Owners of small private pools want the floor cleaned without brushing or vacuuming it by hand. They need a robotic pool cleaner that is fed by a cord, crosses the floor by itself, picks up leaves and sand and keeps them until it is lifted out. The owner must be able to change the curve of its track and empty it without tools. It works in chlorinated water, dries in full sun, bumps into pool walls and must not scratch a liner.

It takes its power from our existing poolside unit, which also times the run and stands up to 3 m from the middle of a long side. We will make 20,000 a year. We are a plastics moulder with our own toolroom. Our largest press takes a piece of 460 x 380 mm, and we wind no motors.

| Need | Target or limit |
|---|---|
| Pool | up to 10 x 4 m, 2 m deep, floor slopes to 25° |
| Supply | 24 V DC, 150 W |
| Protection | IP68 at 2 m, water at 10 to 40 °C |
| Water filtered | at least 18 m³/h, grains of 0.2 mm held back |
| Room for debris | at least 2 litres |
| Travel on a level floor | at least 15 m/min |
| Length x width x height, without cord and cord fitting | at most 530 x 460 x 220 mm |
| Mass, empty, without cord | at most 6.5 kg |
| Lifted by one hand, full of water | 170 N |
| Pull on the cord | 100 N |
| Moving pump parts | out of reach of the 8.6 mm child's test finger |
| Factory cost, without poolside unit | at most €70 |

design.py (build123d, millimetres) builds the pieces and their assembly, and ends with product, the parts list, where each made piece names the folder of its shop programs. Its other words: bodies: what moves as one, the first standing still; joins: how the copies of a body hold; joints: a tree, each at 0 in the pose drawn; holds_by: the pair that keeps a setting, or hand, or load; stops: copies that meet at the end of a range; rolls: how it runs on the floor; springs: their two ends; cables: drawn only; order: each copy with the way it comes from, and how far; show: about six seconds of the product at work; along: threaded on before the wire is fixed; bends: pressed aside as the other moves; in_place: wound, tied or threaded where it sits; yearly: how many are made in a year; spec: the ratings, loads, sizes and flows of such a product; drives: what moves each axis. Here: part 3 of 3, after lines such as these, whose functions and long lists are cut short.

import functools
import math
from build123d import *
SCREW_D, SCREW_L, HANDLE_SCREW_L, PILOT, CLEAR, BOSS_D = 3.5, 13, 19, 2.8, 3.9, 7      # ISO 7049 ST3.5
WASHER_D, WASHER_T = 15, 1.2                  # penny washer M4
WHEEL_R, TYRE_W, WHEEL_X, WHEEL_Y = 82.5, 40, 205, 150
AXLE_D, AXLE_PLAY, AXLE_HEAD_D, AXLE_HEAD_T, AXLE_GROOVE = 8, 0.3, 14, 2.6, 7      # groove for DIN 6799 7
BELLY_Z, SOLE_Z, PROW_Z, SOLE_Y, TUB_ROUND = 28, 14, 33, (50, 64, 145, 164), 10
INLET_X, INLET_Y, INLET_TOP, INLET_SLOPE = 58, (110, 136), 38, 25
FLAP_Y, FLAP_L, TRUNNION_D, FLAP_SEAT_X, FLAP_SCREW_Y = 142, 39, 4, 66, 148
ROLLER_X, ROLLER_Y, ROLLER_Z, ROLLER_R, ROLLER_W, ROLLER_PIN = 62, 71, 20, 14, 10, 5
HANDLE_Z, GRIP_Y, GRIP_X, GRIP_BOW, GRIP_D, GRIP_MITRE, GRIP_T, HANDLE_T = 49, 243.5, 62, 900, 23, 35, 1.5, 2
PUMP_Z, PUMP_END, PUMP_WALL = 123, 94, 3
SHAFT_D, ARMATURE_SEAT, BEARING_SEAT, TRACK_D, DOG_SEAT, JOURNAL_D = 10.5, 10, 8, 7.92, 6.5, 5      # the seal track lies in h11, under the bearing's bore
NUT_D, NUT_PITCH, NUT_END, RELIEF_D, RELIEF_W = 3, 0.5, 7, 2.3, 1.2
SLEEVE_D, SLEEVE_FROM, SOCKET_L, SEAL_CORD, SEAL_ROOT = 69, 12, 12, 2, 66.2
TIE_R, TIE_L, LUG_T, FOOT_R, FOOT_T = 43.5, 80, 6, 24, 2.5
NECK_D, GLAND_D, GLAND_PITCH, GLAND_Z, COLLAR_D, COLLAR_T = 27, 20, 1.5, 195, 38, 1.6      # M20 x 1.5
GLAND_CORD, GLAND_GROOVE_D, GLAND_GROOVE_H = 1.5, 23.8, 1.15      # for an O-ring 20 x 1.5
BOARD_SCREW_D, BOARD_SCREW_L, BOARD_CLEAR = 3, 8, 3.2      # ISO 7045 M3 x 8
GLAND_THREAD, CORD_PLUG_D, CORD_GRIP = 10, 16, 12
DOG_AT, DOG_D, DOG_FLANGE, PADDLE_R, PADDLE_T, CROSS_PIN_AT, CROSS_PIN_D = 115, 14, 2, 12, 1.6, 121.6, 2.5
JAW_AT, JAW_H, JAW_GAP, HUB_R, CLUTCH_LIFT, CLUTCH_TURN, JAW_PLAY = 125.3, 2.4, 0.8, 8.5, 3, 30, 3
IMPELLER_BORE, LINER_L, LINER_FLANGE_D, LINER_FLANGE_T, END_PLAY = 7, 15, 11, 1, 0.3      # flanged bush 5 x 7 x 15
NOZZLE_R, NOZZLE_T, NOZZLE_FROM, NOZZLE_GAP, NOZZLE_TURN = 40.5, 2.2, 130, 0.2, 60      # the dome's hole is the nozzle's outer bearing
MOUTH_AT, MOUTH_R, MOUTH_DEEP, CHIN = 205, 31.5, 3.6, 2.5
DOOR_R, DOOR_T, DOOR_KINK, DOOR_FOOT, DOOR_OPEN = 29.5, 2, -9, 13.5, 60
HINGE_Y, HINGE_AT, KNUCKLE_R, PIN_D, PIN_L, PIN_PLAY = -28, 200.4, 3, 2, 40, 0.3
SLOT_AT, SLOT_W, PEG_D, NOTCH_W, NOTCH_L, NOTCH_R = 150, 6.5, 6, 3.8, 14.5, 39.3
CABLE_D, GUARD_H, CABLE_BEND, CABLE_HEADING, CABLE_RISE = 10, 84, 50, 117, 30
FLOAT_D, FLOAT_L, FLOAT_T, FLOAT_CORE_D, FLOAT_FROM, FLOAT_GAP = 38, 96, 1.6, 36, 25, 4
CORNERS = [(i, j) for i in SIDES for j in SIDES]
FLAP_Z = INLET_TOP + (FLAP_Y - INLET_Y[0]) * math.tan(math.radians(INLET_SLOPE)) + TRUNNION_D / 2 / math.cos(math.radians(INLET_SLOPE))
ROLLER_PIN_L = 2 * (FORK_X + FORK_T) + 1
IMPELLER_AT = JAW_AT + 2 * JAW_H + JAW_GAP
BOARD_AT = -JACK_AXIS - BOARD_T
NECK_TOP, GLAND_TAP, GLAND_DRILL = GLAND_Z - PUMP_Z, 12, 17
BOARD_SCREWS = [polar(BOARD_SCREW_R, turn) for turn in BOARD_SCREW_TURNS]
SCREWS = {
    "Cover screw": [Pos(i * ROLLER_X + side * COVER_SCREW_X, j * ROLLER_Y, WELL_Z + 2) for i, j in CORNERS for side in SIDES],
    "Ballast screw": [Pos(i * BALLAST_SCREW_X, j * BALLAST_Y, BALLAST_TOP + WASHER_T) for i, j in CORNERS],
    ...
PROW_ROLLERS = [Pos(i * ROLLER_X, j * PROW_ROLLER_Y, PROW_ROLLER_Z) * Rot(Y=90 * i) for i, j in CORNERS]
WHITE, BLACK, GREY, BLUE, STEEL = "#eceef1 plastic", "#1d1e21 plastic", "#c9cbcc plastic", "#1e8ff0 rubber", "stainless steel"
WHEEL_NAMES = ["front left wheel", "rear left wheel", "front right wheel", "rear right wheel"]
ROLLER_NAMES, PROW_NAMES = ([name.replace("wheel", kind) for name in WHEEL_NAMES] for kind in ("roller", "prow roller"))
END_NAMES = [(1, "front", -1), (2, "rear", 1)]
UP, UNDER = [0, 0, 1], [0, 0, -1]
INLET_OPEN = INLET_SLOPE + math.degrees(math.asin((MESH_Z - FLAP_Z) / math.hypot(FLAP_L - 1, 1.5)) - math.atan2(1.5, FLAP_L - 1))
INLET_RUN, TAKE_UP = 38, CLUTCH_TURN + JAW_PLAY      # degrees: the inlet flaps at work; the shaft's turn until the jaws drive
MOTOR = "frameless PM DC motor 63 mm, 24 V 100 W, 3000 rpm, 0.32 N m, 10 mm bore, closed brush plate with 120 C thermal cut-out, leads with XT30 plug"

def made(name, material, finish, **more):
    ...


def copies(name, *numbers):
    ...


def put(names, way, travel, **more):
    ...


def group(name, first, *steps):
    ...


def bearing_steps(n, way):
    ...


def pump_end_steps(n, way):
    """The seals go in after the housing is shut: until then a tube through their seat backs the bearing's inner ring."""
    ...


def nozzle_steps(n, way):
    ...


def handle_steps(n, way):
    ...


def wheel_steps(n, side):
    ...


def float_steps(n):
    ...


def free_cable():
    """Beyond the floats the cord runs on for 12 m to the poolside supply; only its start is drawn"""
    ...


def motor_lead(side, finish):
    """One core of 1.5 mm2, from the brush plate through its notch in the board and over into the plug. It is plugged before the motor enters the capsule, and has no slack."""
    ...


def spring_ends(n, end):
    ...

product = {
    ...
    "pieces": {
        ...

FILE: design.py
        **made("Motor capsule", "PBT-GF30", BLACK, threads=[{"male": False, "d": GLAND_D, "pitch": GLAND_PITCH, "from": [0, NECK_TOP, 0], "to": [0, NECK_TOP - GLAND_TAP, 0]}]),
        **made("End cap", "PBT-GF30", BLACK), **made("Motor sleeve", "stainless steel 316", STEEL), **made("Driver board", "FR4", "green"),
        **made("Clutch dog", "PBT-GF30", BLACK), **made("Impeller", "PBT-GF30", "#e6d9b0 plastic"), **made("Duct", "ASA", BLACK), **made("Pump carrier", "ASA", WHITE), **made("Trim float", "foam", "white foam"),
        **made("Nozzle", "ASA", "#2b2d31 plastic"), **made("Outlet flap", "ASA", GREY), **made("Detent leaf", "acetal (POM)", WHITE, flexible=True), **made("Nozzle keeper", "acetal (POM)", BLACK),
        **made("Cable collar", "ASA", WHITE), **made("Float shell", "PP", WHITE),
        "Pump motor stator": {"bought": MOTOR, "material": "steel", "finish": "zinc steel", "grams": 480,
                              "threads": [{"male": False, "d": BOARD_SCREW_D, "pitch": 0.5, "from": [x, y, BOARD_AT], "to": [x, y, BOARD_AT - BOARD_SCREW_L]} for x, y in BOARD_SCREWS]},
        "Pump motor rotor": {"bought": MOTOR, "material": "steel", "finish": "copper", "grams": 460},
        "Impeller bush": {"bought": f"flanged plain bearing {JOURNAL_D} x {IMPELLER_BORE} x {LINER_L}, filled PPS for use under water", "material": "PPS-GF40", "finish": "#55565a plastic", "grams": 0.6},
        "Cross pin": {"bought": f"centre-grooved solid pin ISO 8742 {CROSS_PIN_D} x {DOG_D}, A4", "material": "stainless steel 316", "finish": STEEL, "grams": 0.55},
        "Bearing inner ring": {"bought": "BEARING 608"}, "Bearing outer ring": {"bought": "BEARING 608"},
        "Lip seal": {"bought": "rotary shaft lip seal DIN 3760 8 x 16 x 5, FKM", "material": "rubber FKM", "finish": "black rubber", "grams": 1.2},
        "Sleeve O-ring": {"bought": f"ORING {round(SEAL_ROOT)}x{SEAL_CORD}", "material": "rubber EPDM"}, "Gland O-ring": {"bought": f"ORING {GLAND_D}x{GLAND_CORD}", "material": "rubber EPDM"},
        "Cable gland": {"bought": "cable gland M20 x 1.5 with spiral guard and cable clamp, IP68, set in thread sealant", "material": "PA6", "finish": BLACK, "grams": 18,
                        "threads": [{"male": True, "d": GLAND_D, "pitch": GLAND_PITCH, "from": [0, 0, 0], "to": [0, 0, -GLAND_THREAD]}]},
        "Supply cable": {"bought": "floating supply cord 2 x 1.5 mm2, 24 V, 12 m, with a poolside plug and one open end; its first 0.4 m", "material": "TPE", "finish": BLUE, "grams": 32},
        "Cord plug": {"bought": "rewirable DC plug 5.5 x 2.5, 24 V 10 A, with cable clamp", "material": "PA6", "finish": BLACK, "grams": 7},
        "Cord socket": {"bought": "right-angle DC jack 5.5 x 2.5 for boards, 24 V 8 A", "material": "brass", "finish": BLACK, "grams": 3},
        "Bristle strip": {"bought": "strip brush, nylon bristles in a 4 mm PP back", "material": "PA6", "finish": BLACK, "grams": 8},
        "Float core": {"bought": f"slit closed-cell PE foam tube {FLOAT_CORE_D} x {CABLE_D}", "material": "foam", "finish": "white foam", "grams": 2},
        **{name: {"bought": f"solid pin {PIN_D} x {length:g} with one knurled end, A4", "material": "stainless steel 316", "finish": STEEL, "grams": grams}
           for name, length, grams in (("Hinge pin", PIN_L, 1), ("Roller pin", ROLLER_PIN_L, 0.7))},
        "Washer": {"bought": f"penny washer 4.3 x {WASHER_D} x {WASHER_T}, A4", "material": "stainless steel 316", "finish": STEEL, "grams": 1.5},
        "Shaft washer": {"bought": "large washer DIN 9021 M3, A4", "material": "stainless steel 316", "finish": STEEL, "grams": 0.4},
        **{name: {"bought": size, "material": "stainless steel 316", "finish": STEEL} for name, size in {
            "Axle clip": f"DIN6799 {AXLE_GROOVE}", "Tie rod": f"ROD M4x{TIE_L}", "Tie nut": "ISO10511 M4", "Shaft nut": f"ISO10511 M{NUT_D}", "Board screw": f"ISO7045 M{BOARD_SCREW_D}x{BOARD_SCREW_L}",
            **dict.fromkeys(SCREWS, f"TAPPING {SCREW_D}x{SCREW_L}"), "Handle screw": f"TAPPING {SCREW_D}x{HANDLE_SCREW_L}"}.items()},
    },
    "bodies": {
        "frame": ["Tub-1"],
        **{name: [f"{piece}-{n}" for piece in ("Wheel hub", "Tyre", "Hub cap")] + copies("Wheel bush", n, n + 4) for n, name in enumerate(WHEEL_NAMES, 1)},
        **{name: [f"Belly roller-{n}"] for n, name in enumerate(ROLLER_NAMES, 1)},
        **{name: [f"Prow roller-{n}"] for n, name in enumerate(PROW_NAMES, 1)},
        "pump shaft": ["Pump shaft-1", "Pump motor rotor-1", *(f"{piece}-{n}" for piece in ("Bearing inner ring", "Cross pin", "Shaft washer", "Shaft nut") for n in (1, 2))],
        **{f"{end} {body}": [f"{piece}-{n}" for piece in pieces] for n, end, way in END_NAMES
           for body, pieces in (("dog", ["Clutch dog"]), ("impeller", ["Impeller", "Impeller bush"]), ("nozzle", ["Nozzle", "Hinge pin"]), ("outlet flap", ["Outlet flap"]), ("inlet flap", ["Inlet flap"]))},
    },
    "joins": [
        ["Dome-1", "Tub-1", "snap"], ["Mesh frame-1", "Filter mesh-1", "overmould"], ["Pump motor stator-1", "Motor sleeve-1", "glue"],
        ["Cable gland-1", "Supply cable-1", "clamp"], ["Float core-1", "Supply cable-1", "press"], ["Float core-2", "Supply cable-1", "press"],
        ["Cord plug-1", "Supply cable-1", "crimp"], ["Cord socket-1", "Driver board-1", "solder"], ["Cable collar-1", "Dome-1", "glue"], ["Pump motor rotor-1", "Pump shaft-1", "press"],
        *([f"Roller pin-{n}", "Tub-1", "press"] for n in (1, 2, 3, 4)),
        *([f"{a}-{n}", f"{b}-{n}", how] for n in (1, 2, 3, 4) for a, b, how in (("Tyre", "Wheel hub", "overmould"), ("Hub cap", "Wheel hub", "snap"), ("Grip", "Handle shell", "overmould"))),
        *([f"Wheel bush-{k}", f"Wheel hub-{n}", "press"] for n in (1, 2, 3, 4) for k in (n, n + 4)),
        *([f"Float shell-{n}", f"Float core-{(n + 1) // 2}", "clamp"] for n in (1, 2, 3, 4)),
        *([f"Lip seal-{n}", "End cap-1" if n < 3 else "Motor capsule-1", "press"] for n in (1, 2, 3, 4)),
        *(join for n, end, way in END_NAMES for join in (
            [f"Handle shell-{2 * n - 1}", f"Handle shell-{2 * n}", "weld"], [f"Float shell-{2 * n - 1}", f"Float shell-{2 * n}", "snap"], [f"Trim float-{n}", "Pump carrier-1", "press"],
            [f"Bearing cup-{n}", "End cap-1" if n == 1 else "Motor capsule-1", "press"], [f"Bearing outer ring-{n}", f"Bearing cup-{n}", "press"],
            [f"Bearing inner ring-{n}", "Pump shaft-1", "press"], [f"Drain screen-{n}", "Tub-1", "glue"],
            [f"Cross pin-{n}", "Pump shaft-1", "press"], [f"Impeller bush-{n}", f"Impeller-{n}", "press"], [f"Hinge pin-{n}", f"Nozzle-{n}", "press"])),
    ],
    "joints": [
        {"name": "pump", "type": "hinge", "on": "frame", "moves": "pump shaft", "at": [0, 0, PUMP_Z], "axis": [0, 1, 0]},
        *({"name": name, "type": "hinge", "on": "frame", "moves": name, "at": [i * (WHEEL_X - TYRE_W / 2), j * WHEEL_Y, WHEEL_R], "axis": [1, 0, 0]} for name, (i, j) in zip(WHEEL_NAMES, CORNERS)),
        *({"name": name, "type": "hinge", "on": "frame", "moves": name, "at": [i * ROLLER_X, j * ROLLER_Y, ROLLER_Z], "axis": [1, 0, 0]} for name, (i, j) in zip(ROLLER_NAMES, CORNERS)),
        *({"name": name, "type": "hinge", "on": "frame", "moves": name, "at": list(place.position), "axis": [1, 0, 0]} for name, place in zip(PROW_NAMES, PROW_ROLLERS)),
        *(joint for n, end, way in END_NAMES for joint in (
            {"name": f"{end} clutch", "type": "screw", "on": "pump shaft", "moves": f"{end} dog", "at": [0, way * CROSS_PIN_AT, PUMP_Z], "axis": [0, way, 0],
             "pitch": -360 * CLUTCH_LIFT / CLUTCH_TURN, "range": [-CLUTCH_TURN, 0], "holds_by": "load"},
            # The idle impeller stands in the water while the shaft turns in its bush.
            {"name": f"{end} impeller", "type": "hinge", "on": "pump shaft", "moves": f"{end} impeller", "at": [0, way * IMPELLER_AT, PUMP_Z], "axis": [0, way, 0]},
            {"name": f"{end} nozzle", "type": "hinge", "on": "frame", "moves": f"{end} nozzle", "at": [0, way * SLOT_AT, PUMP_Z], "axis": [0, way, 0], "range": [-NOZZLE_TURN, NOZZLE_TURN],
             "holds_by": [f"Detent leaf-{n}", f"Nozzle-{n}"]},
            {"name": f"{end} outlet flap", "type": "hinge", "on": f"{end} nozzle", "moves": f"{end} outlet flap", "at": [0, way * HINGE_AT, PUMP_Z + HINGE_Y], "axis": [-way, 0, 0], "range": [0, DOOR_OPEN]},
            {"name": f"{end} inlet flap", "type": "hinge", "on": "frame", "moves": f"{end} inlet flap", "at": [0, way * FLAP_Y, FLAP_Z], "axis": [-way, 0, 0], "range": [0, round(INLET_OPEN, 1)], "holds_by": "load"})),
    ],
    "stops": [{"joint": f"{end} {joint}", "at": at, "between": [f"{a}-{n}", b if b[-1] == "1" else f"{b}-{n}"]} for n, end, way in END_NAMES for joint, at, a, b in (
        ("clutch", 0, "Clutch dog", "Cross pin"), ("clutch", -CLUTCH_TURN, "Clutch dog", "Cross pin"), ("nozzle", -NOZZLE_TURN, "Nozzle", "Nozzle keeper"), ("nozzle", NOZZLE_TURN, "Nozzle", "Nozzle keeper"),
        ("outlet flap", 0, "Outlet flap", "Nozzle"), ("outlet flap", DOOR_OPEN, "Outlet flap", "Nozzle"), ("inlet flap", 0, "Inlet flap", "Tub-1"), ("inlet flap", round(INLET_OPEN, 1), "Inlet flap", "Mesh frame-1"))],
    "springs": [spring_ends(n, end) for n, end, way in END_NAMES],
    "bends": [[f"Detent leaf-{n}", f"Nozzle-{n}"] for n in (1, 2)],
    # The board chops the bridge so that it draws 6.2 A on average at most. At a standstill that drives 10.5 A through the armature (1.05 ohm, 0.058 N m/A), which covers the peak.
    "drives": [{"joint": "pump", "by": ["Pump motor stator-1", "Pump motor rotor-1"], "rated": 0.32, "peak": 0.55, "speed": 18000}],
    "rolls": {"along": [0, -1, 0], "wheels": [[name, f"Tyre-{n}"] for n, name in enumerate(WHEEL_NAMES, 1)]},
    # Rails: 24 V 6.3 A from the poolside supply (a cabinet of its own, with the timer, the stop key and its own short-circuit trip), by the floated cable and its plug to the jack J1 and the 8 A fuse;
    # 5 V 30 mA from the board's regulator for controller and comparator. The pump motor hangs on a MOSFET bridge at J2 (15 A) by its two leads, and has a thermal cut-out of its own.
    # By the shunts the controller finds the motor blocked or running dry, and by a thermistor the bridge hot, and stops it. There is no brake, encoder or outside sensor.
    "cables": [free_cable(), motor_lead(-1, "red plastic"), motor_lead(1, "black plastic")],
    "order": [
        {"put": ["Tub-1"]},
        put(copies("Belly roller", 1, 2, 3, 4), UP, 80), put(copies("Roller cover", 1, 2, 3, 4), UP, 70), put(copies("Cover screw", *range(1, 9)), UP, 70),
        put(copies("Prow roller", 1, 2, 3, 4), UNDER, 30), put(copies("Roller pin", 1, 2), (-1, 0, 0), 35), put(copies("Roller pin", 3, 4), (1, 0, 0), 35),
        put(copies("Drain screen", 1, 2), UP, 60),
        put(copies("Ballast bar", 1, 2), UP, 80), put(copies("Inlet flap", 1, 2), UP, 60), put(copies("Washer", *range(1, 9)), UP, 70),
        put(copies("Ballast screw", 1, 2, 3, 4) + copies("Flap screw", 1, 2, 3, 4), UP, 70),
        group("brush", ["Brush bar-1"], put(["Bristle strip-1"], UP, 40)), put(["Drain flap-1"], UNDER, 30), put(["@brush"], UNDER, 30), put(copies("Brush screw", 1, 2, 3, 4), UNDER, 30),
        *(step for n, end, way in END_NAMES for step in handle_steps(n, way)), put(copies("Handle screw", 1, 2, 3, 4), UP, 45),
        *(step for n, (i, j) in enumerate(CORNERS, 1) for step in wheel_steps(n, i)),
        put(["Filter tray-1"], UP, 110),
        group("filter", ["Filter mesh-1"], put(["Mesh frame-1"], UP, 10)), put(["@filter"], UP, 110),
        group("board", ["Driver board-1"], put(["Cord socket-1"], (0, 1, 0), 15)),
        group("motor", ["Motor sleeve-1"], put(["Pump motor stator-1", "Pump motor rotor-1"], (0, -1, 0), 90), put(["Pump shaft-1"], (0, 1, 0), 150),
              put(["Sleeve O-ring-1"], (0, -1, 0), 75), put(["Sleeve O-ring-2"], (0, 1, 0), 180), put(["@board"], (0, 1, 0), 170), put(copies("Board screw", 1, 2, 3), (0, 1, 0), 30)),
        group("end cap", ["End cap-1"], *bearing_steps(1, -1)),
        group("pump", ["Motor capsule-1"], *bearing_steps(2, 1),
              put(["@motor"], (0, -1, 0), 185), put(["@end cap"], (0, -1, 0), 80),
              put(copies("Tie rod", 1, 2, 3, 4), (0, -1, 0), 100), put(copies("Tie nut", 1, 2, 3, 4), (0, -1, 0), 15), put(copies("Tie nut", 5, 6, 7, 8), (0, 1, 0), 15),
              *(step for n, end, way in END_NAMES for step in pump_end_steps(n, way))),
        group("carrier", ["Pump carrier-1"], put(copies("Trim float", 1, 2), UP, 80)),
        group("cord", ["Cable gland-1"], {"put": ["Supply cable-1"], "in_place": "threaded"}, put(["Cord plug-1"], UNDER, 15)),
        group("top", ["Dome-1"], put(["@pump"], UNDER, 140), *(step for n, end, way in END_NAMES for step in nozzle_steps(n, way)),
              put(["@carrier"], UNDER, 120), put(copies("Carrier screw", 1, 2, 3, 4), UNDER, 115),
              put(["Cable collar-1"], UP, 15), put(["Gland O-ring-1"], UP, 10), put(["@cord"], UP, 55)),
        put(["@top"], UP, 120),
        *float_steps(1), *float_steps(2),
    ],
    "show": [
        {"move": {"rear nozzle": 30, "front nozzle": -30}, "seconds": 0.7},
        {"move": {"pump": TAKE_UP, "rear clutch": -CLUTCH_TURN, "rear impeller": -TAKE_UP, "front impeller": TAKE_UP}, "seconds": 0.2},
        {"move": {"pump": 360, "front impeller": 360, "rear outlet flap": DOOR_OPEN, "front inlet flap": INLET_RUN, "rear inlet flap": INLET_RUN}, "seconds": 0.4},
        {"move": {"pump": 2520, "front impeller": 2520, "roll": 400}, "seconds": 1.8, "steady": True},
        {"move": {"pump": 2520 - TAKE_UP, "rear clutch": 0, "rear impeller": 0, "front clutch": -CLUTCH_TURN, "front impeller": 2520 - TAKE_UP}, "seconds": 0.2},
        {"move": {"pump": 2160, "rear impeller": 360 - TAKE_UP, "rear outlet flap": 0, "front outlet flap": DOOR_OPEN}, "seconds": 0.5},
        {"move": {"pump": 0, "rear impeller": 2520 - TAKE_UP, "roll": 0}, "seconds": 1.8, "steady": True},
        {"move": {"front outlet flap": 0, "front inlet flap": 0, "rear inlet flap": 0}, "seconds": 0.4},
    ],
    "spec": {"size": [410, 510, None], "grams": 5000,
             "volts": 24, "watts": 150, "ip": 68, "depth_m": 2, "celsius": [10, 40], "ambient": 40, "use": "outdoor, wet", "rpm": 3000,
             # Hauled out by one handle while it is still full of water; the cord's anchorage is pulled as for an appliance over 4 kg.
             "loads": [{"on": "Handle shell-3", "newtons": 170, "way": [0, 1, 0], "at": [0, GRIP_Y, HANDLE_Z]}, {"on": "Cable gland-1", "newtons": 100, "way": UP, "at": [0, 0, GLAND_Z + 13]}],
             "flows": [{"of": "water", "bar": 0.1, "in": [0, -way * sum(INLET_Y) / 2, SOLE_Z + 4], "out": [0, way * (MOUTH_AT - 1), PUMP_Z + 15],
                        "open": {"front inlet flap": INLET_RUN, "rear inlet flap": INLET_RUN, f"{end} outlet flap": DOOR_OPEN}} for n, end, way in END_NAMES]},
}
